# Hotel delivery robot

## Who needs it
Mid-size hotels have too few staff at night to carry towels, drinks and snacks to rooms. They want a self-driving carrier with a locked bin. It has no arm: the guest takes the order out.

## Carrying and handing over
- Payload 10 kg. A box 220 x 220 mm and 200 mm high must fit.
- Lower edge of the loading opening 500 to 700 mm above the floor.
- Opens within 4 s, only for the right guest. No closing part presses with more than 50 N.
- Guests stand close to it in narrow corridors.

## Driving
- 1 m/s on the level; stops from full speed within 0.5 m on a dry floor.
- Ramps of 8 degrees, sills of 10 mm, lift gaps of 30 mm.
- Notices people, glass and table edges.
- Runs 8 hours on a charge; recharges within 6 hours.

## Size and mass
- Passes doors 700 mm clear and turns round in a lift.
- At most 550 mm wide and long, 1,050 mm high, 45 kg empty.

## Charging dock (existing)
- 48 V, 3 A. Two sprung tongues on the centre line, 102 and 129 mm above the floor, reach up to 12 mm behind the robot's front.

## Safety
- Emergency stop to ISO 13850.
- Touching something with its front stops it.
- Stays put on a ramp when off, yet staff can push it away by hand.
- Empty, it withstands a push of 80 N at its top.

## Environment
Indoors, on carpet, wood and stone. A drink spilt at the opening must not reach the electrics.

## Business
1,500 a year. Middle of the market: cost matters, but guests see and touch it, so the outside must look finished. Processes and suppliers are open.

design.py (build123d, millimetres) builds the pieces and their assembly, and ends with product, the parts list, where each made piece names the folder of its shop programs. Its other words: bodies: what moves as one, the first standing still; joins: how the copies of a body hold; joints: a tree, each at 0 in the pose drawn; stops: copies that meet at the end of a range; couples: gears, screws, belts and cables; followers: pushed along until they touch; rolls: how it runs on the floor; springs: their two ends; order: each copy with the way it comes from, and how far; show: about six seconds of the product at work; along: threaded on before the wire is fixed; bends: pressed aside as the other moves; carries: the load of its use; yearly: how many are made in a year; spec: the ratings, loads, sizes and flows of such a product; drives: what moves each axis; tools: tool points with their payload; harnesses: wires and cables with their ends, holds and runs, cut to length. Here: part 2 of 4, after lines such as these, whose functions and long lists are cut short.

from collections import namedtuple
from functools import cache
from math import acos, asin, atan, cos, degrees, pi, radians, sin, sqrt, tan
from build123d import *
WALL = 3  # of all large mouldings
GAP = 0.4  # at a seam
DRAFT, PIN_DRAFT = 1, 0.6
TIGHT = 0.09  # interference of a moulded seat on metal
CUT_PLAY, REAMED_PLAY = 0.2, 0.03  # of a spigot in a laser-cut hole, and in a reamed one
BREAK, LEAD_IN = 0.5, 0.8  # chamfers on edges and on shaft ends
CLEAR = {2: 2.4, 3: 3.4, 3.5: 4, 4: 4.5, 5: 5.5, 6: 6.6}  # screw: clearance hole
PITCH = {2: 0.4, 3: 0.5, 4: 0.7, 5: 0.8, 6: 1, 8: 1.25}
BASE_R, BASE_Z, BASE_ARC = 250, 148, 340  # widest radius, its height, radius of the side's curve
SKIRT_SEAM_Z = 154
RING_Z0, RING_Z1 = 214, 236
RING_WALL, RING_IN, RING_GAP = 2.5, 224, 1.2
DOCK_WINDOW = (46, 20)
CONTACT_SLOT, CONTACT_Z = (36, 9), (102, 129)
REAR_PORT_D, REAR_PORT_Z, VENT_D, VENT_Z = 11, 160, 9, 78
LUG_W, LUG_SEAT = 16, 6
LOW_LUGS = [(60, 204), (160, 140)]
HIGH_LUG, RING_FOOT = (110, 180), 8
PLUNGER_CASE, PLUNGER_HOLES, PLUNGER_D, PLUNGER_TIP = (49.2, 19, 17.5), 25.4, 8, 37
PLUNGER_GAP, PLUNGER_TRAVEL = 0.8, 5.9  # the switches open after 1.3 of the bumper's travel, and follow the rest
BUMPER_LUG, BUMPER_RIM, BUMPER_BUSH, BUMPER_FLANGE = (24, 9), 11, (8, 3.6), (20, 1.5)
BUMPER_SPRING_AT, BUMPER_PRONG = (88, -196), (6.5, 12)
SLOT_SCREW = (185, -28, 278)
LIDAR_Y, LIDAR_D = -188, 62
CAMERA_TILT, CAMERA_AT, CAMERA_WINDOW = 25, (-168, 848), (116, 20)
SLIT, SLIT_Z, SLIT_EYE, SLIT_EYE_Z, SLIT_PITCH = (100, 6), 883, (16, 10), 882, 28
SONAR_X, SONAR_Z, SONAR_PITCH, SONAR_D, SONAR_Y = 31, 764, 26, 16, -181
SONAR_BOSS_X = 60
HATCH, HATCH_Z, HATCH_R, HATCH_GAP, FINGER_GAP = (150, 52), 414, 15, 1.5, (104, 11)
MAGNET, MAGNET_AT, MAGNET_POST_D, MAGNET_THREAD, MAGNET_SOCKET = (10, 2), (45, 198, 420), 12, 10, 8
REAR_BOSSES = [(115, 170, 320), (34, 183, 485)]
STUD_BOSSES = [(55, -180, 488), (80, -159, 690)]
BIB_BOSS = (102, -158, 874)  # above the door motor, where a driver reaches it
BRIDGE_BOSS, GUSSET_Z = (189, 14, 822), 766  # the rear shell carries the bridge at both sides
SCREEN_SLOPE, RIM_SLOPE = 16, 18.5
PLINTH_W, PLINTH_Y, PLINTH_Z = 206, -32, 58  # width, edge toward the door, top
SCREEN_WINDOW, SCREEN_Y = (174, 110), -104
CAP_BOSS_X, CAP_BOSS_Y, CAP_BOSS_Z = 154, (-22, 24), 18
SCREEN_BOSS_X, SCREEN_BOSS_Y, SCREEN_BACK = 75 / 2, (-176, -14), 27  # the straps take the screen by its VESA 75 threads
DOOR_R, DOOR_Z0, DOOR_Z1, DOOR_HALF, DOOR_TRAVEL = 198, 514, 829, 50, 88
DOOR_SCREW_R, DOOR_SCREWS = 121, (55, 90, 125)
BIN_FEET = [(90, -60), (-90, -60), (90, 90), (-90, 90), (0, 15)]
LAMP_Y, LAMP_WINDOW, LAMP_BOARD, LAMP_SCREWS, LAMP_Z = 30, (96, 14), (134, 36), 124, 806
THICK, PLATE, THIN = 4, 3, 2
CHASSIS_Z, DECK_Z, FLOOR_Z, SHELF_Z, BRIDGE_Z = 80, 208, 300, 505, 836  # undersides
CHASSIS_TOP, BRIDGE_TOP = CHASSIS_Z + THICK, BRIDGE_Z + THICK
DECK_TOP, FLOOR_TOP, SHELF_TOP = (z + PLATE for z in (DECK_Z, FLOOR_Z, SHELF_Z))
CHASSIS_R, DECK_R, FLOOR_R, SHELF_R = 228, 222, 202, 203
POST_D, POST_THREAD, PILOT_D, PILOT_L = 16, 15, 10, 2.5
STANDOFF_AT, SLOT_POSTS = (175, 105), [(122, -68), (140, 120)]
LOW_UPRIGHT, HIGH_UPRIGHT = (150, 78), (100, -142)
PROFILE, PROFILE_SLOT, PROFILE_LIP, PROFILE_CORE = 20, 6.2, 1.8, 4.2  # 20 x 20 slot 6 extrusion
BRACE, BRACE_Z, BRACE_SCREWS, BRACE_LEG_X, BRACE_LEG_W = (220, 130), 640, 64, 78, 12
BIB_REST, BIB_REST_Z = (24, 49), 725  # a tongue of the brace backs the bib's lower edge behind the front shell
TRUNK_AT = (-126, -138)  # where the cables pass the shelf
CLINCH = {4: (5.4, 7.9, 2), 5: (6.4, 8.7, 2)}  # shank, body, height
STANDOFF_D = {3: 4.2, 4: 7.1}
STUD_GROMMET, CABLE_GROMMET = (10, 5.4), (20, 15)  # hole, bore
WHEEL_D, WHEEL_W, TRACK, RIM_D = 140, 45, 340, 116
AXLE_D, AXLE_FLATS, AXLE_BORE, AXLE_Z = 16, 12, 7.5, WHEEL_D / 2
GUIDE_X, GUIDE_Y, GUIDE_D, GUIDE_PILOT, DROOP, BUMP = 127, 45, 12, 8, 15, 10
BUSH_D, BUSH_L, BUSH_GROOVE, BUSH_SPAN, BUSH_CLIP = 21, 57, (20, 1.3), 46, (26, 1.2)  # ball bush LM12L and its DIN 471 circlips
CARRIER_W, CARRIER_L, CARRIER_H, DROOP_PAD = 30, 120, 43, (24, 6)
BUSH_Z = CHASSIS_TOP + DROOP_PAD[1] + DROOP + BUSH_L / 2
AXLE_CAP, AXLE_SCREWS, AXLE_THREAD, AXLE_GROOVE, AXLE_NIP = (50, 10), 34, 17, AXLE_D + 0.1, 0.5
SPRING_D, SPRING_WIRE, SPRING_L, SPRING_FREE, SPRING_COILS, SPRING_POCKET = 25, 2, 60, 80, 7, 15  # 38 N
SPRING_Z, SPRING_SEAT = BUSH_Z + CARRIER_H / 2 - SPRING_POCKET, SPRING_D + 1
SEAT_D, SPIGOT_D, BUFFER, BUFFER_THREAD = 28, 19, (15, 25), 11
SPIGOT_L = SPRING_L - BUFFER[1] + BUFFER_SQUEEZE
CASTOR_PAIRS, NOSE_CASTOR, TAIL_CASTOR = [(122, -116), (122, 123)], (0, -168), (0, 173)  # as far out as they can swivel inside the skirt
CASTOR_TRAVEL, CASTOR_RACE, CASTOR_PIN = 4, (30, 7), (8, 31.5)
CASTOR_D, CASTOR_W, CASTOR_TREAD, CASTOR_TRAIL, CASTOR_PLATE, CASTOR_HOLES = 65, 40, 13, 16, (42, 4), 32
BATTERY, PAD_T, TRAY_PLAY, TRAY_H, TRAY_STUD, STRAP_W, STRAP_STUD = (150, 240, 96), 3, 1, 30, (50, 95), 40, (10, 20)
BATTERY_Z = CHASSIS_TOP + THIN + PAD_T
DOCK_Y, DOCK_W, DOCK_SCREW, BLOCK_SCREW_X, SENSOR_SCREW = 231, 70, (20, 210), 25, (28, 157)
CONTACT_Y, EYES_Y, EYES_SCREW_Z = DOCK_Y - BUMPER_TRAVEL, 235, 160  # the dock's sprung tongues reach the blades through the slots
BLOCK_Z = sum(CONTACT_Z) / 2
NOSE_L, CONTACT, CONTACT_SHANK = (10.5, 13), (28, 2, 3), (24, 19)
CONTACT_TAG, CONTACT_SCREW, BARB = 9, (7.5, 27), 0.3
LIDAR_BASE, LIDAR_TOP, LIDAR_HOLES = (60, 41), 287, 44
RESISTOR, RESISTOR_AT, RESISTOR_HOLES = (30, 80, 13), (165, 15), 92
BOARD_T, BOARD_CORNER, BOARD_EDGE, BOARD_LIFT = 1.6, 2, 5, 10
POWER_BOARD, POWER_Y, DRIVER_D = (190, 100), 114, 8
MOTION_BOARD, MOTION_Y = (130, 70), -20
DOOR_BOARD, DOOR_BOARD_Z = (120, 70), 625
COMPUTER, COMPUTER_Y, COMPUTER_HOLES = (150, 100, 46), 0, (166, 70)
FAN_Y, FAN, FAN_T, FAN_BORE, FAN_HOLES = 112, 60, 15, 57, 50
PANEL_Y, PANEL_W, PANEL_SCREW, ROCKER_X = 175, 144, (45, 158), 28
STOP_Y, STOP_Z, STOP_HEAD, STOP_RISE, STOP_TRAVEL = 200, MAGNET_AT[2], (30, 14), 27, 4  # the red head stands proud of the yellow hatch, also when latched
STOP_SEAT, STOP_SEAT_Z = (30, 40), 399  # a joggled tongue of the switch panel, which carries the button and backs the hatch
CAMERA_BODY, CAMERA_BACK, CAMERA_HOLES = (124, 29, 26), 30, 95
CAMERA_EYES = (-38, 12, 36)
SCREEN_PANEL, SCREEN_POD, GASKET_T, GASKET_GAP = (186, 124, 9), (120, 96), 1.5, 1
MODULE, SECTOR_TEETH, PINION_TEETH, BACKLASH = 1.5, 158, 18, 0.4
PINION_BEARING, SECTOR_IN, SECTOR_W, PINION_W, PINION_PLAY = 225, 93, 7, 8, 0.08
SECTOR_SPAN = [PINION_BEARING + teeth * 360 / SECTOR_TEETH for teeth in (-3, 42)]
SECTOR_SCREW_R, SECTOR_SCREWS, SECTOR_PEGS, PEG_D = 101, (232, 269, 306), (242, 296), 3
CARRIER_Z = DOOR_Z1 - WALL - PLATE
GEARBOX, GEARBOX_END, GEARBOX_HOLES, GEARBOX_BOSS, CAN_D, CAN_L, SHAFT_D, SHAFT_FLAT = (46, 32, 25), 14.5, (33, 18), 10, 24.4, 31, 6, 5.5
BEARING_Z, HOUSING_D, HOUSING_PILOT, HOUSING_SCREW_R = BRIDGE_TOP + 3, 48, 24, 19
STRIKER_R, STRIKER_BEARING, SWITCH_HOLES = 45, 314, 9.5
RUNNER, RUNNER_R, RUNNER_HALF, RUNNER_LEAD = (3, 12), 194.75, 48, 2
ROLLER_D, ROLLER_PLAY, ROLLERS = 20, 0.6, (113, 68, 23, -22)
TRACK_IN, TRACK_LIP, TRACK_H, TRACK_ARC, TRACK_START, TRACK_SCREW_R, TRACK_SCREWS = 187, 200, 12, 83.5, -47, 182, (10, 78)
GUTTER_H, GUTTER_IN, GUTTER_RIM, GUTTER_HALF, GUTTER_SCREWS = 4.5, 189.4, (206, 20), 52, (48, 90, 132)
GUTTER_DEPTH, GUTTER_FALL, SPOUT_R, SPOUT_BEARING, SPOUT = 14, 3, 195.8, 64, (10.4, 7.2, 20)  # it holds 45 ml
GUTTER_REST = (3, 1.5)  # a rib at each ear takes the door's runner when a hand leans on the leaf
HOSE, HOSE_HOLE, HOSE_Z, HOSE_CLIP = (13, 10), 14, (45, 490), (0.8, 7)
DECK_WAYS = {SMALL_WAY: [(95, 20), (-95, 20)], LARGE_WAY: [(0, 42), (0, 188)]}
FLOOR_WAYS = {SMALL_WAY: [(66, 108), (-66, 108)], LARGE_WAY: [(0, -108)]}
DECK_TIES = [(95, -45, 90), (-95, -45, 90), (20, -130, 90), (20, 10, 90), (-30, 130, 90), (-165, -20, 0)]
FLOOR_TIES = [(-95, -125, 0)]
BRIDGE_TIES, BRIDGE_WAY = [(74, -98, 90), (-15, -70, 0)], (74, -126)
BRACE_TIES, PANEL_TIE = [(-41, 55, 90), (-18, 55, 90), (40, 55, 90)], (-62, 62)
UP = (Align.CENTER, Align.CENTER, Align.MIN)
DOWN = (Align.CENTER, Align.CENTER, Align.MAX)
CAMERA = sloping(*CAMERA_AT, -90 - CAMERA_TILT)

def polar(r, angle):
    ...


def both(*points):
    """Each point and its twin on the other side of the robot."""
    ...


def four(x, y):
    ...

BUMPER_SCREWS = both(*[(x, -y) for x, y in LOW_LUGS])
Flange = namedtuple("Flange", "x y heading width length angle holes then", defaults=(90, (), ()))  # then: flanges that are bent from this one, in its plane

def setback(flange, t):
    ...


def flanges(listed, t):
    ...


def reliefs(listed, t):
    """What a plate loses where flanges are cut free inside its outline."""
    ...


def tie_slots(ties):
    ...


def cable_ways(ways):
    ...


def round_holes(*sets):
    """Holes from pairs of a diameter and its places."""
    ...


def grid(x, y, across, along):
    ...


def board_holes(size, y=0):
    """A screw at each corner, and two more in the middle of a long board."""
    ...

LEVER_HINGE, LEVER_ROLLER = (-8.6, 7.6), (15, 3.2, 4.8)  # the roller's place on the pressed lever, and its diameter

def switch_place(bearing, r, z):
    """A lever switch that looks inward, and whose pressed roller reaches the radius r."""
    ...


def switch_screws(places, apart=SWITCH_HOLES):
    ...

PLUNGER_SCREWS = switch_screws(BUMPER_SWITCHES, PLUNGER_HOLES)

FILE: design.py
BRACKET_SCREWS = both((DOCK_SCREW[0], DOCK_Y - CONTACT_Y - DOCK_SCREW[1]), DOCK_SCREW)
SWIVELS = [*both(*CASTOR_PAIRS), NOSE_CASTOR, TAIL_CASTOR]
CASTOR_SCREWS = [p for x, y in SWIVELS for p in grid(x, y, CASTOR_HOLES, CASTOR_HOLES)]
SKIRT_SCREWS = BUMPER_SCREWS + both(*LOW_LUGS)
GUIDES = four(GUIDE_X, GUIDE_Y)
CHASSIS_NUTS = SKIRT_SCREWS + BRACKET_SCREWS + PLUNGER_SCREWS
SPOUT_AT = polar(SPOUT_R, SPOUT_BEARING)


def lug_notches(points, width=LUG_W):
    with BuildSketch() as notches:
        with Locations(*[(x, y + y / abs(y) * (LUG_SEAT + 31)) for x, y in points]):
            RectangleRounded(width + 12, 60, 2)
    return notches.sketch


def make_chassis():
    rim, out, wheel = WHEEL_D / 2 + 5, (TRACK + WHEEL_W) / 2 + 5, (TRACK - WHEEL_W) / 2 - 4
    foot, inner, leads = AXLE_CAP[0] / 2 + 4, GUIDE_X - CARRIER_W / 2, TRAY_X + 2
    with BuildPart() as chassis:
        with BuildSketch():
            Circle(CHASSIS_R)
            with BuildSketch(mode=Mode.SUBTRACT):  # wells for wheel, carrier and motor leads
                with BuildLine():
                    FilletPolyline((out, -rim), (out, rim), (wheel, rim), (wheel, foot), (leads, foot), (leads, -GUIDE_Y), (inner, -GUIDE_Y), (inner, -foot), (wheel, -foot), (wheel, -rim), radius=5, close=True)
                make_face()
                mirror(about=Plane.YZ)
            with BuildSketch(mode=Mode.SUBTRACT):  # bays for the bumper's springs, each with a prong in the spring's bore
                with Locations(*both(BUMPER_SPRING_AT)):
                    Rectangle(BUMPER_PRONG[0] + 2 * THICK, 30, align=(Align.CENTER, Align.MAX))
                    Rectangle(*BUMPER_PRONG, align=(Align.CENTER, Align.MAX), mode=Mode.SUBTRACT)
            add(lug_notches(SKIRT_SCREWS), mode=Mode.SUBTRACT)
            add(round_holes((CLINCH[4][0], CHASSIS_NUTS), (CLEAR[4], CASTOR_SCREWS + four(*TRAY_STUD)), (GUIDE_PILOT, GUIDES), (PILOT_D, four(*STANDOFF_AT)),
                            (HOSE_HOLE, [SPOUT_AT])), mode=Mode.SUBTRACT)
        extrude(amount=THICK)
    return chassis.part


TRAY_X, TRAY_Y = (size / 2 + TRAY_PLAY + THIN for size in BATTERY[:2])
TRAY_SIDES = ([Flange(s * TRAY_X, 0, 90 - 90 * s, 2 * TRAY_Y - 20, TRAY_H) for s in (1, -1)]
              + [Flange(0, s * TRAY_Y, 90 * s, 2 * TRAY_X - 20, TRAY_H, 90, [(x, z, 4) for x, z in both(STRAP_STUD)]) for s in (1, -1)])
STRAP_Z = BATTERY_Z + BATTERY[2] + PAD_T
STRAP_DROP = STRAP_Z + THIN - CHASSIS_TOP - STRAP_STUD[1]
STRAP_LEGS = [Flange(0, s * (TRAY_Y + THIN), 90 * s, STRAP_W, STRAP_DROP + 9, -90, [(x, STRAP_DROP + 6, (CLEAR[4], 20, 2)) for x, _ in both(STRAP_STUD)]) for s in (1, -1)]  # forked for the studs


def make_battery_tray():
    with BuildPart() as tray:
        with BuildSketch():
            RectangleRounded(2 * TRAY_X - 4 * THIN, 2 * TRAY_Y - 4 * THIN, 3)
            add(round_holes((4, four(*TRAY_STUD))), mode=Mode.SUBTRACT)
            RectangleRounded(80, 150, 10, mode=Mode.SUBTRACT)
        extrude(amount=THIN)
        add(flanges(TRAY_SIDES, THIN))
    return tray.part


def make_battery_strap():
    with BuildPart() as strap:
        Box(STRAP_W, 2 * TRAY_Y - 2 * THIN, THIN, align=UP)
        add(flanges(STRAP_LEGS, THIN))
    return strap.part


def make_tray_pad():
    with BuildPart() as pad:
        with BuildSketch():
            RectangleRounded(BATTERY[0] - 6, BATTERY[1] - 6, 5)
            RectangleRounded(84, 154, 10, mode=Mode.SUBTRACT)
        extrude(amount=PAD_T)
    return pad.part


def make_strap_pad():
    with BuildPart() as pad:
        with BuildSketch():
            RectangleRounded(STRAP_W - 4, BATTERY[1] - 30, 3)
        extrude(amount=PAD_T)
    return pad.part


def bracket_upright(screw_x, z, rim, window):
    """An upright with a window between two M3 threads."""
    rise = z - CHASSIS_TOP
    return [Flange(0, 0, 90, DOCK_W, rise + rim, 90, [(0, rise, window), *[(x, rise, 3) for x in (screw_x, -screw_x)]])]


CONTACT_UPRIGHT, SENSOR_UPRIGHT = bracket_upright(BLOCK_SCREW_X, BLOCK_Z, 26, (34, 40, 3)), bracket_upright(*SENSOR_SCREW, 14, (20, 12, 3))


def base_bracket(upright_leg):
    with BuildPart() as bracket:
        with BuildSketch():
            with Locations((0, -2 * PLATE)):
                Rectangle(DOCK_W, 26, align=(Align.CENTER, Align.MAX))
            add(round_holes((CLEAR[4], both((DOCK_SCREW[0], DOCK_SCREW[1] - DOCK_Y)))), mode=Mode.SUBTRACT)
        extrude(amount=PLATE)
        add(flanges(upright_leg, PLATE))
    return bracket.part


def make_contact_bracket():
    return base_bracket(CONTACT_UPRIGHT)


def make_sensor_bracket():
    return base_bracket(SENSOR_UPRIGHT)


LIDAR_SCREWS = grid(0, LIDAR_Y, LIDAR_HOLES, LIDAR_HOLES)
DECK_BOARD_HOLES = board_holes(POWER_BOARD, POWER_Y) + board_holes(MOTION_BOARD, MOTION_Y)
RESISTOR_SCREWS = [(RESISTOR_AT[0], RESISTOR_AT[1] + s * RESISTOR_HOLES / 2) for s in (1, -1)]
DECK_NUTS = four(*HIGH_LUG) + RESISTOR_SCREWS + BUMPER_SCREWS


def make_deck():
    with BuildPart() as deck:
        with BuildSketch():
            Circle(DECK_R)
            add(lug_notches(both(HIGH_LUG)) + lug_notches(BUMPER_SCREWS, BUMPER_LUG[0]), mode=Mode.SUBTRACT)
            add(cable_ways(DECK_WAYS), mode=Mode.SUBTRACT)
            add(tie_slots(DECK_TIES), mode=Mode.SUBTRACT)
            add(round_holes((PILOT_D, four(*STANDOFF_AT) + both(*SLOT_POSTS)), (GUIDE_PILOT, GUIDES), (CLEAR[6], both((GUIDE_X, 0))), (CLEAR[3], LIDAR_SCREWS),
                            (CLINCH[4][0], DECK_NUTS), (STANDOFF_D[3], DECK_BOARD_HOLES), (HOSE_HOLE, [SPOUT_AT])), mode=Mode.SUBTRACT)
        extrude(amount=PLATE)
    return deck.part


def screw_flange(x, y, z, z0, heading, d, width=24, t=PLATE, rim=6):
    """A square flange of the plate at z0 with one hole at (x, y, z)."""
    reach = z - z0 if z > z0 else z0 + t - z
    return Flange(x, y, heading, width, reach + rim + d, 90 if z > z0 else -90, [(0, reach, d)])


COMPUTER_SCREWS = grid(0, COMPUTER_Y, *COMPUTER_HOLES)
FAN_SCREWS = grid(0, FAN_Y, FAN_HOLES, FAN_HOLES)
FLOOR_NUTS = COMPUTER_SCREWS + FAN_SCREWS + both(PANEL_SCREW)
FLOOR_TABS = ([screw_flange(*p, FLOOR_Z, 90, CLEAR[3.5]) for p in both(REAR_BOSSES[0])]
              + [screw_flange(*p, FLOOR_Z, -90, CLINCH[4][0], 18) for p in both(SLOT_SCREW)])


def make_body_floor():
    with BuildPart() as floor:
        with BuildSketch():
            Circle(FLOOR_R)
            with Locations((0, -FLOOR_R)):
                Rectangle(300, 24, mode=Mode.SUBTRACT)
            with Locations(*both((SLOT_SCREW[0] + 28, SLOT_SCREW[1] + 2 * PLATE - 60))):
                Rectangle(80, 120, mode=Mode.SUBTRACT)
            add(reliefs(FLOOR_TABS, PLATE), mode=Mode.SUBTRACT)
            with Locations(Location(polar(FLOOR_R, SPOUT_BEARING), SPOUT_BEARING)):  # notch for the drain hose
                SlotCenterToCenter(2 * (FLOOR_R - SPOUT_R), HOSE_HOLE, mode=Mode.SUBTRACT)
            add(cable_ways(FLOOR_WAYS), mode=Mode.SUBTRACT)
            add(tie_slots(FLOOR_TIES), mode=Mode.SUBTRACT)
            add(round_holes((DRIVER_D, DECK_BOARD_HOLES)), mode=Mode.SUBTRACT)  # a driver reaches the boards' screws through these
            add(round_holes((PILOT_D, both(*SLOT_POSTS)), (CLEAR[5], four(*LOW_UPRIGHT) + both(HIGH_UPRIGHT)), (CLINCH[4][0], FLOOR_NUTS), (FAN_BORE, [(0, FAN_Y)])), mode=Mode.SUBTRACT)
        extrude(amount=PLATE)
        add(flanges(FLOOR_TABS, PLATE))
    return floor.part


STOP_REACH = STOP_Y - PANEL_Y + PLATE
STOP_TONGUE = Flange(0, STOP_SEAT_Z + PLATE - FLOOR_TOP, 90, STOP_SEAT[0], STOP_REACH, -90, then=[Flange(0, STOP_REACH, 90, *STOP_SEAT, -90, [(0, STOP_Z - STOP_SEAT_Z, 16.2)])])
PANEL_UPRIGHT = [Flange(0, 0, 90, PANEL_W, HATCH_Z + 32 - FLOOR_TOP, 90, [(ROCKER_X, STOP_Z - FLOOR_TOP, (12.9, 19.2, 0.2)), *[(x, z - FLOOR_TOP, CLEAR[4]) for x, _, z in both(MAGNET_AT)],
                                                                         *[(PANEL_TIE[0] + u, PANEL_TIE[1], (3, 8, 1)) for u in (4.5, -4.5)]], [STOP_TONGUE])]


def make_switch_panel():
    with BuildPart() as panel:
        with BuildSketch():
            with Locations((0, -2 * PLATE)):
                Rectangle(PANEL_W, 21, align=(Align.CENTER, Align.MAX))
            add(round_holes((CLEAR[4], both((PANEL_SCREW[0], PANEL_SCREW[1] - PANEL_Y))), (DRIVER_D, [(0, POWER_Y + POWER_BOARD[1] / 2 - BOARD_EDGE - PANEL_Y)])), mode=Mode.SUBTRACT)
        extrude(amount=PLATE)
        add(flanges(PANEL_UPRIGHT, PLATE))
    return panel.part


ROLLER_AT = [polar(RUNNER_R - RUNNER[0] - ROLLER_PLAY - ROLLER_D / 2, a) for a in ROLLERS]
TRACK_BOLTS = [polar(TRACK_SCREW_R, a) for a in (*[TRACK_START + a for a in TRACK_SCREWS], *GUTTER_SCREWS)]
UPRIGHT_TABS = both((HIGH_UPRIGHT[0], HIGH_UPRIGHT[1] + PROFILE / 2, SHELF_Z - 17))  # the shelf holds the high uprights half way up
SHELF_TABS = ([screw_flange(*p, SHELF_Z, -90, CLEAR[5], PROFILE) for p in UPRIGHT_TABS]
              + [screw_flange(*p, SHELF_Z, 90, CLEAR[3.5], 20) for p in both(REAR_BOSSES[1])]
              + [screw_flange(x, y + 4, z, SHELF_Z, -90, STUD_GROMMET[0]) for x, y, z in both(STUD_BOSSES[0])])


def make_shelf():
    with BuildPart() as shelf:
        with BuildSketch():
            Circle(SHELF_R)
            add(fan_shape(GUTTER_IN - GAP, SHELF_R + 10, 89.5 - GUTTER_HALF, 90.5 + GUTTER_HALF, 1.5), mode=Mode.SUBTRACT)  # the gutter hangs here
            add(reliefs(SHELF_TABS, PLATE), mode=Mode.SUBTRACT)
            with Locations((TRUNK_AT[0] - 16, TRUNK_AT[1] - 10)):
                RectangleRounded(62, 60, 6, mode=Mode.SUBTRACT)
            add(round_holes((CLEAR[5], four(*LOW_UPRIGHT)), (CLEAR[3.5], BIN_FEET), (CLINCH[5][0], ROLLER_AT), (CLINCH[4][0], TRACK_BOLTS)), mode=Mode.SUBTRACT)
        extrude(amount=PLATE)
        add(flanges(SHELF_TABS, PLATE))
    return shelf.part


BRACE_BOLTS = grid(0, 0, 2 * HIGH_UPRIGHT[0], BRACE_SCREWS)
BRACE_BOARD_HOLES = board_holes(DOOR_BOARD, DOOR_BOARD_Z - BRACE_Z)
BRACE_TONGUE = Flange(0, BIB_REST_Z - BRACE_Z, 90, *BIB_REST)


def make_brace():
    with BuildPart() as brace:
        with BuildSketch() as outline:
            RectangleRounded(*BRACE, 5)
            with Locations(*both((BRACE_LEG_X, 0))):  # legs on the shelf set its height
                RectangleRounded(BRACE_LEG_W, BRACE_Z - SHELF_TOP, 2, align=(Align.CENTER, Align.MAX))
            Rectangle(BRACE_TONGUE.width, BRACE_TONGUE.y - setback(BRACE_TONGUE, PLATE), align=(Align.CENTER, Align.MIN))
            fillet(outline.vertices().group_by(Axis.Y)[-2].sort_by_distance((0, 0))[:2], 5)
            add(tie_slots(BRACE_TIES), mode=Mode.SUBTRACT)
            add(round_holes((CLEAR[5], BRACE_BOLTS), (STANDOFF_D[3], BRACE_BOARD_HOLES), (STUD_GROMMET[0], [(x, z - BRACE_Z) for x, _, z in both(STUD_BOSSES[1])])), mode=Mode.SUBTRACT)
        extrude(amount=PLATE)
        add(flanges([BRACE_TONGUE], PLATE))
    return brace.part


PINION_AT = polar(MODULE * (SECTOR_TEETH + PINION_TEETH) / 2, PINION_BEARING)
GEARBOX_THREADS = grid(GEARBOX_END - GEARBOX[0] / 2, 0, *GEARBOX_HOLES)
DOOR_MOTOR = Location((*PINION_AT, BRIDGE_TOP), (0, 180, 0))
MOTOR_SCREWS = [(PINION_AT[0] - x, PINION_AT[1] + y) for x, y in GEARBOX_THREADS]
HOUSING_SCREWS = [polar(HOUSING_SCREW_R, a) for a in (30, 150, 270)]
SWITCHES = [switch_place(a, STRIKER_R + STANDOFF_D[4] / 2, BRIDGE_TOP) for a in (STRIKER_BEARING, STRIKER_BEARING - DOOR_TRAVEL)]
BRIDGE_SEATS = [(HOUSING_PILOT, [(0, 0)]), (GEARBOX_BOSS, [PINION_AT])]  # reamed in one jig: they set the gears' distance
CAMERA_SEAT = CAMERA.offset(-CAMERA_BACK)
CAMERA_REACH = (CAMERA_SEAT.origin.Z - BRIDGE_Z) / cos(radians(CAMERA_TILT))
WING_ROOT = (CAP_BOSS_Z - THICK) / tan(radians(SCREEN_SLOPE))
BRIDGE_TABS = ([Flange(x, WING_ROOT / cos(radians(SCREEN_SLOPE)), -90, 22, WING_ROOT - CAP_BOSS_Y[0] + 9, SCREEN_SLOPE, [(0, WING_ROOT - y, CLEAR[3.5]) for y in CAP_BOSS_Y]) for x in (CAP_BOSS_X, -CAP_BOSS_X)]
               + [screw_flange(*p, BRIDGE_Z, -90, CLEAR[3.5], 18, THICK) for p in both(BIB_BOSS)]
               + [screw_flange(x, y - THICK, z, BRIDGE_Z, -90, CLEAR[3.5], 16, THICK, 2.5) for x, y, z in both(BRIDGE_BOSS)]
               + [Flange(0, CAMERA_SEAT.origin.Y + CAMERA_REACH * sin(radians(CAMERA_TILT)), -90, CAMERA_HOLES + 17, CAMERA_REACH + 10, 90 - CAMERA_TILT,
                         [(s * CAMERA_HOLES / 2, CAMERA_REACH, CLEAR[4]) for s in (1, -1)])])


def make_bridge():
    arm, waist, nose = (BRIDGE_BOSS[0] + 8, BRIDGE_BOSS[1] + THICK), CAP_BOSS_X - 11 - THICK, BIB_BOSS[0] + 9
    half = [(arm[0] - 19, 74), arm, (waist, arm[1]), (waist, -80), (nose + 20, -112), (nose, -112), (nose, BIB_BOSS[1] + 2 * THICK)]
    with BuildPart() as bridge:
        with BuildSketch():
            Polygon(*half[::-1], *[(-x, y) for x, y in half], align=None)
            add(reliefs(BRIDGE_TABS, THICK), mode=Mode.SUBTRACT)
            with BuildLine(mode=Mode.PRIVATE):
                way = CenterArc((0, 0), STRIKER_R, STRIKER_BEARING - DOOR_TRAVEL, DOOR_TRAVEL)
            SlotArc(way, STANDOFF_D[4] + 2, mode=Mode.SUBTRACT)  # its ends stop the striker just past the switches
            add(tie_slots(BRIDGE_TIES), mode=Mode.SUBTRACT)
            add(round_holes(*BRIDGE_SEATS, (CLINCH[4][0], HOUSING_SCREWS), (CABLE_GROMMET[0], [BRIDGE_WAY]), (CLEAR[3], MOTOR_SCREWS), (CLEAR[5], both(HIGH_UPRIGHT)), (2, switch_screws(SWITCHES))), mode=Mode.SUBTRACT)
        extrude(amount=THICK)
        add(flanges(BRIDGE_TABS, THICK))
    return bridge.part


LEAF_BOLTS = [polar(DOOR_SCREW_R, a) for a in DOOR_SCREWS]
SECTOR_BOLTS = [polar(SECTOR_SCREW_R, a) for a in SECTOR_SCREWS]
PEGS = [polar(SECTOR_SCREW_R, a) for a in SECTOR_PEGS]
CARRIER_SEATS = [(PILOT_D, [(0, 0)]), (PEG_D, PEGS)]  # reamed in one jig: they centre the sector on the spindle


def fan_shape(r0, r1, a0, a1, corner):
    """Part of a ring, with rounded corners."""
    with BuildSketch() as shape:
        with BuildLine():
            arcs = [CenterArc((0, 0), r, a0, a1 - a0) for r in (r0, r1)]
            for end in (0, 1):
                Line(arcs[0] @ end, arcs[1] @ end)
        make_face()
        if corner:
            fillet(shape.vertices(), corner)
    return shape.sketch


def make_door_carrier():
    with BuildPart() as carrier:
        with BuildSketch():
            Circle(32)
            add(fan_shape(15, DOOR_SCREW_R + 8, DOOR_SCREWS[0] - 8, DOOR_SCREWS[-1] + 8, 5))
            add(fan_shape(15, SECTOR_SCREW_R + 8, SECTOR_SCREWS[0] - 10, STRIKER_BEARING + 14, 5))
            add(fan_shape(50, 102, 63, 117, 8), mode=Mode.SUBTRACT)
            add(fan_shape(50, 84, 240, 296, 8), mode=Mode.SUBTRACT)
            add(round_holes(*CARRIER_SEATS, (CLINCH[4][0], LEAF_BOLTS + SECTOR_BOLTS), (STANDOFF_D[4], [polar(STRIKER_R, STRIKER_BEARING)])), mode=Mode.SUBTRACT)
        extrude(amount=PLATE)
    return carrier.part


SCREEN_THREADS = four(SCREEN_BOSS_X, SCREEN_BOSS_X)


def make_screen_strap():
    with BuildPart() as strap:
        with BuildSketch():
            SlotCenterPoint((0, sum(SCREEN_BOSS_Y) / 2), (0, SCREEN_BOSS_Y[0]), 14)
            add(round_holes((CLEAR[3.5], [(0, y) for y in SCREEN_BOSS_Y]), (CLEAR[4], [(0, SCREEN_Y + y) for _, y in SCREEN_THREADS[::2]])), mode=Mode.SUBTRACT)
        extrude(amount=THIN)
    return strap.part


def board(size, holes):
    with BuildPart() as bare:
        with BuildSketch():
            RectangleRounded(*size, BOARD_CORNER)
            add(round_holes((3.2, holes)), mode=Mode.SUBTRACT)
        extrude(amount=BOARD_T)
    return bare.part


def make_power_board():
    return board(POWER_BOARD, board_holes(POWER_BOARD))


def make_motion_board():
    return board(MOTION_BOARD, board_holes(MOTION_BOARD))


def make_door_board():
    return board(DOOR_BOARD, board_holes(DOOR_BOARD))


def make_lamp_board():
    return board(LAMP_BOARD, both((LAMP_SCREWS / 2, 0)))


# ---------------------------------------------------------------- posts, uprights and suspension

def blind_thread(d, depth):
    """A tapped hole down from z = 0, drilled three pitches deeper."""
    with BuildPart() as room:
        Cylinder(d / 2, depth, align=DOWN)
        Cylinder((d - PITCH[d]) / 2, depth + 3 * PITCH[d], align=DOWN)
    return room.part


def post(length, d=POST_D, pilot=PILOT_D, screw=6):
    """A bar between two plates, with a spigot and a tapped hole at each end."""
    with BuildPart() as bar:
        with Locations((0, 0, -PILOT_L)):
            Cylinder((pilot - CUT_PLAY) / 2, length + 2 * PILOT_L, align=UP)
        Cylinder(d / 2, length, align=UP)
        rims = bar.edges().filter_by(GeomType.CIRCLE).sort_by(Axis.Z)
        chamfer([rims[0], rims[-1], *rims.group_by(SortBy.RADIUS)[-1]], BREAK)
        with Locations(Plane.YX.offset(PILOT_L), Plane.XY.offset(length + PILOT_L)):
            add(blind_thread(screw, POST_THREAD), mode=Mode.SUBTRACT)
    return bar.part


def make_deck_post():
    return post(DECK_Z - CHASSIS_TOP)


def make_slot_post():
    return post(FLOOR_Z - DECK_TOP)


def make_guide_shaft():
    return post(DECK_Z - CHASSIS_TOP, GUIDE_D, GUIDE_PILOT, 5)


MAGNET_POST_L = MAGNET_AT[1] - PANEL_Y


def make_magnet_post():
    with BuildPart() as bar:
        Cylinder(MAGNET_POST_D / 2, MAGNET_POST_L, align=DOWN)
        chamfer(bar.edges().sort_by(Axis.Z)[-1], BREAK)
        add(blind_thread(4, MAGNET_THREAD), mode=Mode.SUBTRACT)
    return bar.part


def profile_outline():
    """The extrusion's section: a square with a T-slot in each side."""
    half = [(4, 2.9), (6.6, 5.5), (PROFILE / 2 - PROFILE_LIP, 5.5), (PROFILE / 2 - PROFILE_LIP, PROFILE_SLOT / 2), (PROFILE / 2, PROFILE_SLOT / 2), (PROFILE / 2, PROFILE / 2 - BREAK)]
    side = [(x, -y) for x, y in half[::-1]] + half
    return [(c * x - s * y, s * x + c * y) for c, s in ((1, 0), (0, 1), (-1, 0), (0, -1)) for x, y in side]


def upright(length):
    with BuildPart() as bar:
        with BuildSketch():
            Polygon(*profile_outline(), align=None)
            Circle(PROFILE_CORE / 2, mode=Mode.SUBTRACT)
        extrude(amount=length)
        with Locations((0, 0, 0), (0, 0, length - POST_THREAD)):
            Cylinder(5 / 2, POST_THREAD, align=UP, mode=Mode.SUBTRACT)
    return bar.part


def make_low_upright():
    return upright(SHELF_Z - FLOOR_TOP)

def make_high_upright():
    return upright(BRIDGE_Z - FLOOR_TOP)


CARRIER_FOOT, CARRIER_TOP = AXLE_NIP - AXLE_FLATS / 2, BUSH_Z + CARRIER_H / 2 - AXLE_Z  # from the axle


def make_wheel_carrier():
    with BuildPart() as carrier:
        with Locations((0, 0, CARRIER_TOP)):
            Box(CARRIER_W, CARRIER_L, CARRIER_H, align=DOWN)
            Box(CARRIER_W, AXLE_CAP[0], CARRIER_TOP - CARRIER_FOOT, align=DOWN)
            with GridLocations(0, 2 * GUIDE_Y, 1, 2):
                Hole(BUSH_D / 2)  # H7 for the ball bushes
            Hole(SPRING_SEAT / 2, SPRING_POCKET)
        chamfer(carrier.edges().filter_by(GeomType.CIRCLE).group_by(Axis.Z)[-1], BREAK)
        Box(CARRIER_W, AXLE_GROOVE, AXLE_FLATS, mode=Mode.SUBTRACT)  # sets the axle square; it is shallower than the flats, so that the cap squeezes them
        with Locations(Plane.YX.offset(-CARRIER_FOOT)), GridLocations(AXLE_SCREWS, 0, 2, 1):
            add(blind_thread(6, AXLE_THREAD), mode=Mode.SUBTRACT)
    return carrier.part


def make_axle_cap():
    with BuildPart() as cap:
        Box(CARRIER_W, *AXLE_CAP, align=DOWN)
        with GridLocations(0, AXLE_SCREWS, 1, 2):
            Hole(CLEAR[6] / 2)
    return cap.part


def make_droop_pad():
    with BuildPart() as pad:
        Cylinder(DROOP_PAD[0] / 2, DROOP_PAD[1], align=UP)
        Hole(GUIDE_D / 2 - 0.2)  # grips the shaft
    return pad.part


def make_wheel_spring():
    with BuildPart() as spring:
        Cylinder(SPRING_D / 2, SPRING_L, align=UP)
        Hole(SPRING_D / 2 - SPRING_WIRE)
    return spring.part


SEAT_L = DECK_Z - SPRING_Z - SPRING_L


def make_spring_seat():
    with BuildPart() as seat:
        Cylinder(SEAT_D / 2, SEAT_L, align=UP)
        Cylinder(SPIGOT_D / 2, SPIGOT_L, align=DOWN)
        ends = seat.edges().filter_by(GeomType.CIRCLE).sort_by(Axis.Z)
        chamfer([ends[0], ends[-1]], BREAK)
        add(Plane.XY.offset(SEAT_L) * blind_thread(6, POST_THREAD), mode=Mode.SUBTRACT)
        add(Plane.YX.offset(SPIGOT_L) * blind_thread(4, BUFFER_THREAD), mode=Mode.SUBTRACT)
    return seat.part


# ---------------------------------------------------------------- charging contacts

def make_contact_block():
    with BuildPart() as block:
        with BuildSketch():
            RectangleRounded(2 * BLOCK_SCREW_X + 12, 50, 4)
            add(round_holes((CLEAR[3], both((BLOCK_SCREW_X, 0)))), mode=Mode.SUBTRACT)
        extrude(amount=WALL)
        for z, length in zip(CONTACT_Z, NOSE_L):
            with BuildSketch(Plane.XY.offset(WALL)):
                with Locations((0, z - BLOCK_Z)):
                    SlotOverall(CONTACT_SLOT[0] - 1, CONTACT_SLOT[1] - 0.6)
            extrude(amount=length, taper=DRAFT)
            with Locations((0, z - BLOCK_Z)):
                Box(CONTACT_SHANK[0] - TIGHT, CONTACT[2] - TIGHT, 40, mode=Mode.SUBTRACT)
            with BuildSketch():  # cored behind the seat that grips the blade
                with Locations((0, z - BLOCK_Z)):
                    SlotOverall(CONTACT_SLOT[0] - 5, CONTACT[2] + 1.2)
            extrude(amount=length, taper=DRAFT, mode=Mode.SUBTRACT)
    return block.part


def make_charging_contact():
    half = CONTACT_SHANK[0] / 2
    with BuildPart() as blade:
        with BuildSketch() as outline:
            Rectangle(*CONTACT[:2], align=(Align.CENTER, Align.MAX))
            fillet(outline.vertices().group_by(Axis.Y)[0], 1.5)
            Rectangle(*CONTACT_SHANK, align=(Align.CENTER, Align.MIN))
            Polygon((-half - BARB, WALL + 0.3), (half + BARB, WALL + 0.3), (half, 2 * WALL), (-half, 2 * WALL), align=None)  # barbs behind the block's seat
            SlotCenterPoint((CONTACT_SCREW[0], CONTACT_SHANK[1]), CONTACT_SCREW, CONTACT_TAG)
            with Locations(CONTACT_SCREW):
                Circle(3 / 2, mode=Mode.SUBTRACT)
        extrude(amount=CONTACT[2])
    return blade.part


# ---------------------------------------------------------------- door drive

def toothed_edge(teeth, first, count):
    """Involute teeth, each flank as one arc; the run begins and ends in the middle of a gap."""
    pitch_r, step = MODULE * teeth / 2, 360 / teeth
    base_r, root_r, tip_r = pitch_r * cos(radians(20)), pitch_r - 1.25 * MODULE, pitch_r + MODULE

    def half(r):
        a = acos(min(1, base_r / r))
        return degrees((pi * MODULE / 2 - BACKLASH / 2) / (2 * pitch_r) + tan(radians(20)) - radians(20) - tan(a) + a)

    with BuildLine() as edge:
        for k in range(count):
            middle = first + (k + 0.5) * step
            for s in (-1, 1):
                ThreePointArc(*[polar(r, middle + s * half(r)) for r in (max(base_r, root_r), pitch_r, tip_r)])
                Polyline(polar(root_r, middle + s * step / 2), *[polar(r, middle + s * half(r)) for r in sorted({root_r, max(base_r, root_r)})])
            Line(polar(tip_r, middle - half(tip_r)), polar(tip_r, middle + half(tip_r)))
    return edge.edges()


def make_door_sector():
    a0, a1 = SECTOR_SPAN
    root_r = MODULE * (SECTOR_TEETH / 2 - 1.25)
    with BuildPart() as sector:
        with BuildSketch():
            with BuildLine():
                add(toothed_edge(SECTOR_TEETH, a0, round((a1 - a0) * SECTOR_TEETH / 360)))
                CenterArc((0, 0), SECTOR_IN, a0, a1 - a0)
                for a in SECTOR_SPAN:
                    Line(polar(SECTOR_IN, a), polar(root_r, a))
            make_face()
            add(round_holes((CLEAR[4], SECTOR_BOLTS)), mode=Mode.SUBTRACT)
        extrude(amount=SECTOR_W)
        with Locations((0, 0, WALL)):  # a thin web inside the rim
            Cone(root_r - 3, root_r - 2.8, SECTOR_W, align=UP, mode=Mode.SUBTRACT)
        with Locations(*PEGS):
            Cylinder(PEG_D / 2 - 0.05, PILOT_L, align=DOWN)
        chamfer(sector.edges().group_by(Axis.Z)[0], BREAK)
    return sector.part


def make_door_pinion():
    with BuildPart() as pinion:
        with BuildSketch():
            with BuildLine():
                add(toothed_edge(PINION_TEETH, 180 / PINION_TEETH, PINION_TEETH))
            make_face()
            with BuildSketch(mode=Mode.SUBTRACT):  # D-bore for the 6 mm shaft, with room for retaining compound
                Circle((SHAFT_D + PINION_PLAY) / 2)
                with Locations((-SHAFT_FLAT - PINION_PLAY / 2, 0)):
                    Rectangle(SHAFT_D, SHAFT_D, mode=Mode.SUBTRACT)
        extrude(amount=PINION_W)
    return pinion.part


HOUSING_STEPS = [(HOUSING_PILOT - REAMED_PLAY, -PILOT_L, 0), (HOUSING_D, 0, 3), (28, 3, 10.5)]  # diameter, from, to
HOUSING_BORE = (19, 21.99, 7.5)  # through, then diameter and depth of the M7 seat for a 608 bearing


def make_bearing_housing():
    with BuildPart() as housing:
        for d, z0, z1 in HOUSING_STEPS:
            with Locations((0, 0, z0)):
                Cylinder(d / 2, z1 - z0, align=UP)
        with Locations((0, 0, HOUSING_STEPS[-1][2])):
            CounterBoreHole(HOUSING_BORE[0] / 2, HOUSING_BORE[1] / 2, HOUSING_BORE[2])
        chamfer(housing.edges().filter_by(GeomType.CIRCLE).group_by(Axis.Z)[-1], BREAK)
        with Locations(*HOUSING_SCREWS):
            Hole(CLEAR[4] / 2)
    return housing.part


SPINDLE_L, SPINDLE_THREAD, SPINDLE_STUD = 36, 13, 15.5
SPINDLE_STEPS = [(POST_D, 9), (12, BEARING_Z - CARRIER_Z - PLATE), (8, SPINDLE_L)]  # diameter, up to; the last is the seat of a 608 bearing, then M8


def make_door_spindle():
    with BuildPart() as spindle:
        for d, z in SPINDLE_STEPS:
            Cylinder(d / 2, z, align=UP)
        Cylinder((PILOT_D - REAMED_PLAY) / 2, PILOT_L, align=DOWN)
        chamfer(spindle.edges().sort_by(Axis.Z)[-1], LEAD_IN)
        chamfer(spindle.edges().sort_by(Axis.Z)[0], BREAK)
        add(Plane.YX.offset(PILOT_L) * blind_thread(6, SPINDLE_THREAD), mode=Mode.SUBTRACT)
    return spindle.part


RUNNER_RAMP = [polar(RUNNER_R - 1, 90 - RUNNER_HALF), polar(RUNNER_R - RUNNER[0], 90 - RUNNER_HALF + RUNNER_LEAD)]  # leads onto the rollers


def make_door_runner():
    with BuildPart() as runner:
        with BuildSketch():
            add(fan_shape(RUNNER_R - RUNNER[0], RUNNER_R, 90 - RUNNER_HALF, 90 + RUNNER_HALF, 0))
            with BuildSketch(mode=Mode.SUBTRACT):
                Polygon(*RUNNER_RAMP, polar(RUNNER_R - 2 * RUNNER[0], 90 - RUNNER_HALF - RUNNER_LEAD), align=None)
                mirror(about=Plane.YZ)
        extrude(amount=RUNNER[1])
    return runner.part


def track_ears(bearings, wall_r):
    """Screw ears on the shelf, which reach out to a wall at that radius."""
    with BuildSketch() as ears:
        for a in bearings:
            with Locations(Location(polar(TRACK_SCREW_R, a), a)):
                with Locations((5, 0)):
                    SlotCenterToCenter(10, 14)
                Circle(CLEAR[4] / 2, mode=Mode.SUBTRACT)
        Circle(wall_r + THIN / 2, mode=Mode.INTERSECT)
    return ears.sketch


def make_door_track():
    """Guards the open leaf beside the bin. Its shut groove catches what drips off a wet leaf."""
    with BuildPart() as track:
        with BuildSketch(Plane.XZ):
            Polygon((TRACK_IN, 0), (TRACK_LIP + WALL, 0), (TRACK_LIP + WALL - 0.3, TRACK_H), (TRACK_LIP + 0.3, TRACK_H), (TRACK_LIP, GUTTER_H), (TRACK_IN + 0.1, GUTTER_H), align=None)
        revolve(axis=Axis.Z, revolution_arc=TRACK_ARC)
        extrude(track_ears(TRACK_SCREWS, TRACK_IN), amount=WALL)
        with BuildSketch(Plane.XZ.rotated((0, 0, 0.7))):  # leaves a dam at each end
            Polygon((TRACK_IN + THIN + 0.1, THIN), (TRACK_LIP - 0.1, THIN), (TRACK_LIP, GUTTER_H), (TRACK_IN + THIN, GUTTER_H), align=None)
        revolve(axis=Axis.Z, revolution_arc=TRACK_ARC - 1.4, mode=Mode.SUBTRACT)
    return track.part


GUTTER_LIP = [(TRACK_LIP + 0.1, GUTTER_H), (TRACK_LIP + 0.3, TRACK_H), (GUTTER_RIM[0] - THIN, GUTTER_RIM[1])]  # its inner face, flared to catch splashes


def gutter_run(section, inset):
    """A section swept under the doorway, between drafted ends and on a floor that falls to the spout from both sides."""
    floor = Plane((*SPOUT_AT, inset - GUTTER_DEPTH - THIN), z_dir=(*polar(tan(radians(GUTTER_FALL)), SPOUT_BEARING), 1))
    with BuildPart() as run:
        with BuildSketch(Plane.XZ):
            Polygon(*section, align=None)
        revolve(axis=Axis.Z, revolution_arc=180)
        with BuildSketch(Plane.XY.offset(GUTTER_RIM[1])):
            with Locations((0, inset / sin(radians(GUTTER_HALF)))):
                Polygon((0, 0), polar(400, 90 - GUTTER_HALF), polar(400, 90 + GUTTER_HALF), align=None)
        extrude(amount=60, dir=(0, 0.02, -1), mode=Mode.INTERSECT)
        split(bisect_by=floor, keep=Keep.TOP)
    return run.part


def gutter_room():
    low = -GUTTER_DEPTH - 2 * THIN
    with BuildPart() as room:
        add(gutter_run([(GUTTER_IN + THIN + 0.4, low), (TRACK_LIP - 0.3, low), GUTTER_LIP[0], (GUTTER_IN + THIN, GUTTER_H)], THIN))
        with BuildSketch(Plane.XY.offset(GUTTER_H)):  # the rests stand on the inner wall, and water passes outside them
            with Locations(*[Location(polar(GUTTER_IN, a), a) for a in GUTTER_SCREWS]):
                Rectangle(THIN + GUTTER_REST[0], GUTTER_REST[1], align=(Align.MIN, Align.CENTER))
        extrude(amount=low - GUTTER_H, taper=-PIN_DRAFT, mode=Mode.SUBTRACT)
        with Locations((*SPOUT_AT, -GUTTER_DEPTH - SPOUT[2])):
            Cone(SPOUT[1] / 2 - 0.2, SPOUT[1] / 2, SPOUT[2] + 1, align=UP)
    return room.part


def make_sill_gutter():
    """A trough under the whole doorway. What is spilt into the sill's slot runs to its spout, and down a hose to the floor."""
    low = -GUTTER_DEPTH - 2 * THIN
    section = [(GUTTER_IN + 0.4, low), (TRACK_LIP + THIN - 0.3, low), *[(r + THIN, z) for r, z in GUTTER_LIP[1:]], *GUTTER_LIP[::-1], (GUTTER_IN, GUTTER_H)]
    with BuildPart() as gutter:
        add(gutter_run(section, 0))
        extrude(track_ears(GUTTER_SCREWS, GUTTER_IN), amount=WALL)
        with Locations((*SPOUT_AT, -GUTTER_DEPTH)):
            Cone(SPOUT[0] / 2 - 0.2, SPOUT[0] / 2, SPOUT[2], align=DOWN)
        chamfer(gutter.edges().sort_by(Axis.Z)[0], BREAK)
        add(gutter_room(), mode=Mode.SUBTRACT)
    return gutter.part


# ---------------------------------------------------------------- bought units

def tube(outer, inner, length, z=0):
    with BuildPart() as ring:
        with Locations((0, 0, z)):
            Cylinder(outer / 2, length, align=UP)
            if inner:
                Cylinder(inner / 2, length, align=UP, mode=Mode.SUBTRACT)
    return ring.part


AXLE_SHOULDER = TRACK / 2 - GUIDE_X - CARRIER_W / 2  # from the wheel's middle plane
AXLE_END = AXLE_SHOULDER + CARRIER_W + 1


def make_hub_stator():
    with BuildPart() as stator:
        Cylinder(48, 26)  # windings, brake, encoder and drive
        add(tube(20, 0, AXLE_SHOULDER + 19, -AXLE_SHOULDER))
        with BuildSketch(Plane.XY.offset(-AXLE_END)):
            Circle(AXLE_D / 2)
            Rectangle(AXLE_D + 2, AXLE_FLATS, mode=Mode.INTERSECT)
            Circle(AXLE_BORE / 2, mode=Mode.SUBTRACT)
        extrude(amount=AXLE_END - AXLE_SHOULDER)
    return stator.part


def make_hub_rotor():
    with BuildPart() as rotor:
        Cylinder(RIM_D / 2, WHEEL_W)
        chamfer(rotor.edges().filter_by(GeomType.CIRCLE), 1)
        for z in (-WHEEL_W / 2, WHEEL_W / 2 - 3):
            add(tube(RIM_D - 16, 44, 3, z), mode=Mode.SUBTRACT)
        Cylinder(48.6, 30, mode=Mode.SUBTRACT)
        add(tube(20.1, 0, WHEEL_W / 2 + 19.1, -WHEEL_W / 2), mode=Mode.SUBTRACT)
    return rotor.part


def make_tyre():
    with BuildPart() as tyre:
        Cylinder(WHEEL_D / 2, WHEEL_W - 2)
        fillet(tyre.edges().filter_by(GeomType.CIRCLE), 7)
        Hole(RIM_D / 2)
        for z in (-8, -1, 6):
            add(tube(WHEEL_D + 2, WHEEL_D - 3, 2, z), mode=Mode.SUBTRACT)
    return tyre.part


CASTOR_AXLE = Location((CASTOR_TRAIL, 0, CASTOR_D / 2 - CHASSIS_Z), (90, 0, 0))


def make_castor_plate():
    side, thick = CASTOR_PLATE
    with BuildPart() as mount:
        with BuildSketch():
            RectangleRounded(side, side, 4)
            add(round_holes((4, grid(0, 0, CASTOR_HOLES, CASTOR_HOLES))), mode=Mode.SUBTRACT)
        extrude(amount=-thick)
        for d, length in (CASTOR_RACE, CASTOR_PIN):
            Cylinder(d / 2, length, align=DOWN)
    return mount.part


def make_castor_hood():
    """It lies between the wheels and inside their rims, so that only the treads meet a sill. It turns and slides on the pin, against a spring inside."""
    web = CASTOR_W - 2 * CASTOR_TREAD
    with BuildPart() as hood:
        with Locations((0, 0, -CASTOR_RACE[1] - CASTOR_TRAVEL)):
            Cylinder(CASTOR_RACE[0] / 2, 3, align=DOWN)
            Cylinder(web / 2 - 0.2, 35, align=DOWN)
        with Locations(CASTOR_AXLE):
            Cylinder(CASTOR_D / 2 - 7, web)
            Cylinder(3.1, CASTOR_W, mode=Mode.SUBTRACT)
        Cylinder(CASTOR_PIN[0] / 2 + 0.1, CASTOR_PIN[1] + CASTOR_TRAVEL + 0.2, align=DOWN, mode=Mode.SUBTRACT)
    return hood.part


def make_castor_wheels():
    with BuildPart() as wheels:
        with Locations((0, 0, CASTOR_W / 2)):
            Cylinder(CASTOR_D / 2, CASTOR_TREAD - 0.3, align=DOWN)
        fillet(wheels.edges().filter_by(GeomType.CIRCLE), 2.5)
        add(tube(CASTOR_D - 14, 12, 1.5, CASTOR_W / 2 - 1.5), mode=Mode.SUBTRACT)
        mirror(about=Plane.XY)
        Cylinder(3, CASTOR_W - 8)  # axle
    return wheels.part


def make_ball_bush():
    with BuildPart() as bush:
        Cylinder(BUSH_D / 2, BUSH_L)
        chamfer(bush.edges().filter_by(GeomType.CIRCLE), BREAK)
        Hole(GUIDE_D / 2 + 0.02)
        for z in (-BUSH_SPAN / 2, BUSH_SPAN / 2 - BUSH_GROOVE[1]):
            add(tube(BUSH_D + 2, *BUSH_GROOVE, z), mode=Mode.SUBTRACT)
    return bush.part


def make_bush_clip():
    with BuildPart() as clip:
        add(tube(BUSH_CLIP[0], BUSH_GROOVE[0], BUSH_CLIP[1], BUSH_SPAN / 2 - BUSH_GROOVE[1]))
        Box(3, BUSH_D, BUSH_L, align=(Align.CENTER, Align.MIN, Align.MIN), mode=Mode.SUBTRACT)
    return clip.part


def make_bump_stop():
    with BuildPart() as buffer:
        Cylinder(BUFFER[0] / 2, BUFFER[1], align=DOWN)
        Cylinder(4 / 2, 10, align=UP)
    return buffer.part


def case(length, width, height, corner):
    with BuildPart() as box:
        with BuildSketch():
            RectangleRounded(length, width, corner)
        extrude(amount=height)
    return box.part


BATTERY_SOCKET = (45, BATTERY[1] / 2 + 3, 70)


def make_battery():
    with BuildPart() as pack:
        add(case(*BATTERY, 8))
        fillet(pack.faces().sort_by(Axis.Z)[-1].edges(), 4)
        with Locations(BATTERY_SOCKET):
            Box(22, 4, 14, align=(Align.CENTER, Align.MAX, Align.CENTER))
    return pack.part


def make_brake_resistor():
    with BuildPart() as resistor:
        add(case(*RESISTOR, 1))
        add(case(RESISTOR[0], RESISTOR_HOLES + 10, THIN, 3))
        with GridLocations(0, RESISTOR_HOLES, 1, 2):
            Hole(CLEAR[4] / 2)
    return resistor.part


def make_lidar_base():
    with BuildPart() as base:
        add(case(LIDAR_BASE[0], LIDAR_BASE[0], LIDAR_BASE[1], 6))
        with GridLocations(LIDAR_HOLES, LIDAR_HOLES, 2, 2):
            Hole(3 / 2, 6)
    return base.part


def make_lidar_hood():
    with BuildPart() as hood:
        Cone(LIDAR_D / 2 - 2, LIDAR_D / 2, LIDAR_TOP - DECK_TOP - LIDAR_BASE[1], align=UP)
        fillet(hood.edges().sort_by(Axis.Z)[-1], 2)
    return hood.part


def sensor_base(screws_up=0):
    with BuildPart() as base:
        add(case(2 * SENSOR_SCREW[0] + 10, 26, WALL, 3))
        with Locations(*both((SENSOR_SCREW[0], screws_up))):
            Hole(CLEAR[3] / 2)
        Box(12, 6, 5, align=DOWN)  # socket
    return base.part


def make_dock_sensor():
    face = BASE_R - EYES_Y - 0.6
    with BuildPart() as sensor:
        add(sensor_base(EYES_SCREW_Z - SKIRT_SEAM_Z))
        with BuildSketch():
            SlotOverall(DOCK_WINDOW[0] - 0.8, DOCK_WINDOW[1] - 0.8)
        extrude(amount=face)
        with Locations(*both((13, 0, face))):  # two infrared eyes
            Cone(3, 6.5, 2, align=DOWN, mode=Mode.SUBTRACT)
    return sensor.part


def make_rear_sensor():
    with BuildPart() as sensor:
        add(sensor_base())
        with Locations((0, REAR_PORT_Z - SENSOR_SCREW[1])):
            Cylinder(REAR_PORT_D / 2 - GAP, BASE_R - DOCK_Y - 1, align=UP)
    return sensor.part


STRIP_TAIL = (3 - RING_IN, 0, RING_Z0 + 10)


def make_light_strip():
    bore = 2 * (RING_IN + RING_WALL) + 0.4
    with BuildPart() as strip:
        add(tube(bore + 3, bore, 10, STRIP_TAIL[2] - 5))
        with Locations(STRIP_TAIL):
            Box(6.5, 6, 4, align=(Align.MAX, Align.CENTER, Align.CENTER))
    return strip.part


def make_computer():
    length, width, height = COMPUTER
    with BuildPart() as computer:
        add(case(*COMPUTER, 4))
        add(case(COMPUTER_HOLES[0] + 12, width - 10, THIN, 4))
        with Locations((0, 0, height)), GridLocations(9, 0, 15, 1):  # cooling fins
            Box(6, width, 7, align=DOWN, mode=Mode.SUBTRACT)
        with GridLocations(*COMPUTER_HOLES, 2, 2):
            Hole(CLEAR[4] / 2)
    return computer.part


def make_fan_frame():
    with BuildPart() as frame:
        add(case(FAN, FAN, FAN_T, 4))
        Hole(FAN_BORE / 2)
        with GridLocations(FAN_HOLES, FAN_HOLES, 2, 2):
            Hole(4.3 / 2)
        Cylinder(14.5, 2.4, align=UP)
        with PolarLocations(21.5, 3, -90):
            Box(16, 3, 2.4, align=UP)
        Cylinder(4, 12, align=UP)
    return frame.part


def make_fan_rotor():
    with BuildPart() as rotor:
        add(tube(29, 0, 11.6, 2.6))
        with Locations((0, 0, 8.5)), PolarLocations(19.5, 7):
            Box(14.5, 14, 1, rotation=(35, 0, 0))
        Cylinder(4.05, 12.1, align=UP, mode=Mode.SUBTRACT)
    return rotor.part


def make_stop_body():
    with BuildPart() as body:
        add(tube(20, 12.2, 5))
        Cylinder(16 / 2, 12, align=DOWN)
        Cylinder(6.1, 4, align=DOWN, mode=Mode.SUBTRACT)
        with Locations((0, 0, -12)):
            Box(11, 11, 16, align=DOWN)
        with Locations((0, 0, -28)), GridLocations(7, 7, 2, 2):
            Box(2.8, 0.5, 6, align=DOWN)
    return body.part


def make_stop_head():
    with BuildPart() as head:
        add(tube(STOP_HEAD[0], 0, STOP_HEAD[1], STOP_RISE - STOP_HEAD[1]))
        fillet(head.edges().sort_by(Axis.Z)[-1], 6)
        add(tube(12, 0, STOP_RISE - STOP_HEAD[1]))
    return head.part


def make_power_switch():
    with BuildPart() as switch:
        Box(21, 15, 2, align=UP)
        Box(19, 12.7, 11, align=DOWN)
        with BuildSketch(Plane.XZ):
            Polygon((-8.3, 2), (8.3, 2), (8.3, 5.1), (-8.3, 3), align=None)
        extrude(amount=5, both=True)
        with Locations(*both((9.5, 0, -PLATE - 0.1))):  # barbs
            Box(1, 6, 3, align=DOWN)
        with Locations((0, 0, -11)), GridLocations(7, 0, 3, 1):
            Box(0.8, 4.8, 6.1, align=DOWN)
    return switch.part


def make_gearbox():
    with BuildPart() as gearbox:
        with Locations((GEARBOX_END - GEARBOX[0] / 2, 0, -GEARBOX[2])):
            add(case(*GEARBOX, 3))
        Cylinder((GEARBOX_BOSS - REAMED_PLAY) / 2, THIN, align=UP)
        Hole(SHAFT_D / 2 + 0.05)
        with Locations(*GEARBOX_THREADS):
            Hole(3 / 2, 5)
        with Locations(Location((GEARBOX_END - GEARBOX[0], 0, -GEARBOX[2] / 2), (0, -90, 0))):
            Cylinder(CAN_D / 2, CAN_L, align=UP)
            Cylinder(5, CAN_L + 2.4, align=UP)
            with GridLocations(0, 16, 1, 2):  # solder tags
                Box(2.8, 0.5, CAN_L + 8, align=UP)
    return gearbox.part


def make_motor_shaft():
    with BuildPart() as shaft:
        add(tube(SHAFT_D, 0, GEARBOX[2] + 14, -GEARBOX[2]))
        chamfer(shaft.edges().filter_by(GeomType.CIRCLE), 0.4)
        with Locations((SHAFT_FLAT, 0, 3)):
            Box(SHAFT_D, SHAFT_D, 11, align=UP, mode=Mode.SUBTRACT)
    return shaft.part


def make_limit_switch():
    with BuildPart() as switch:
        with Locations((0, 2.2)):
            Box(19.8, 10.2, 6.4, align=UP)
        with Locations(*both((SWITCH_HOLES / 2, 0))):
            Hole(2.35 / 2)
        with Locations((0, -6, 3.2)), GridLocations(8, 0, 3, 1):
            Box(0.5, 6.6, 3.2)
        with Locations(LEVER_HINGE):
            Cylinder(1.3, 6.4, align=UP)
            add(tube(3.2, 1, 3.8, 1.3), mode=Mode.SUBTRACT)
    return switch.part


def make_switch_lever():
    x, y, d = LEVER_ROLLER
    with BuildPart() as lever:
        with BuildSketch(Plane.XY.offset(1.4)):
            Circle(0.9)
            Polygon((0, 0.6), (x + 1, 1.2), (x + 1, y), (x - 1, y), (x - 1, 1.5), (0, 0.9), align=None)
            with Locations((x, y)):
                Circle(d / 2)
            Circle(0.55, mode=Mode.SUBTRACT)
        extrude(amount=3.6)
    return lever.part


def make_bumper_switch():
    with BuildPart() as switch:
        with Locations((0, -4)):
            Box(*PLUNGER_CASE, align=(Align.CENTER, Align.MIN, Align.CENTER))
            with GridLocations(16, 0, 3, 1):  # solder tags
                Box(0.8, 6, 4.8, align=(Align.CENTER, Align.MAX, Align.CENTER))
        with GridLocations(PLUNGER_HOLES, 0, 2, 1):
            Hole(4.2 / 2)
        with Locations(Plane.ZX.offset(PLUNGER_TIP - 9)):  # the plunger's bush
            Cylinder(6, 14, align=DOWN)
            Cylinder(PLUNGER_D / 2 + 0.05, 7 + PLUNGER_TRAVEL, align=DOWN, mode=Mode.SUBTRACT)
    return switch.part


def make_switch_plunger():
    with BuildPart() as plunger:
        with Locations(Plane.ZX.offset(PLUNGER_TIP)):
            Cylinder(PLUNGER_D / 2, 16, align=DOWN)
        fillet(plunger.edges().sort_by(Axis.Y)[-1], 3.5)
    return plunger.part


def make_hose_clip():
    thick, width = HOSE_CLIP
    with BuildPart() as clip:
        add(tube(HOSE[0] + 2 * thick, HOSE[0], width))
        with PolarLocations(HOSE[0] / 2 + 3, 2, -25, 100):  # grips
            Box(5, thick, width, align=UP)
    return clip.part


def make_door_roller():
    with BuildPart() as roller:
        add(tube(ROLLER_D, 0, 10, 5.5))
        fillet(roller.edges().filter_by(GeomType.CIRCLE), 1.5)
        Cylinder(5, 6, align=UP)
        Hole(6.1 / 2)
    return roller.part


def make_depth_camera():
    length, height, depth = CAMERA_BODY
    with BuildPart() as camera:
        add(case(length, height, depth, 12))
        with Locations(*both((CAMERA_HOLES / 2, 0))):
            Hole(4 / 2, 6)
        with Locations(*[(x, 0, depth) for x in CAMERA_EYES]):
            Cylinder(6, 2, align=UP)
            Cone(2, 4.5, 2, align=UP, mode=Mode.SUBTRACT)
    return camera.part


SONARS = [(x + u, 4 if u * x < 0 else 0) for x in (SONAR_X, -SONAR_X) for u in (SONAR_PITCH / 2, -SONAR_PITCH / 2)]  # x, and how much further it stands out


def make_sonar_board():
    with BuildPart() as sonar:
        with Locations((0, 0, -BOARD_T)):
            add(board((2 * SONAR_BOSS_X + 10, 24), both((SONAR_BOSS_X, 0))))
            Box(12, 6, 5, align=DOWN)  # socket
        for x, further in SONARS:
            with Locations((x, 0)):
                Cylinder(5, 5 + further, align=UP)
    return sonar.part


def make_sonar_can():
    with BuildPart() as can:
        Cylinder(SONAR_D / 2, 12, align=UP)
        add(tube(SONAR_D - 4, 0, 2, 10), mode=Mode.SUBTRACT)
    return can.part


def make_floor_sensor():
    with BuildPart() as sensor:
        Box(2 * SLIT_PITCH + 12, 9, 5, align=UP)
        with Locations((0, 1.5)), GridLocations(SLIT_PITCH, 0, 3, 1):
            Cylinder(2.2, 1, align=DOWN)
    return sensor.part


SCREEN_FACE = PLINTH_Z - WALL - GASKET_GAP


def make_screen_computer():
    depth = SCREEN_FACE - SCREEN_BACK
    with BuildPart() as screen:
        add(case(*SCREEN_POD, depth, 4))
        with Locations((0, 0, depth - SCREEN_PANEL[2])):
            add(case(*SCREEN_PANEL, 3))
        with Locations(*SCREEN_THREADS):
            Hole(4 / 2, 8)
    return screen.part
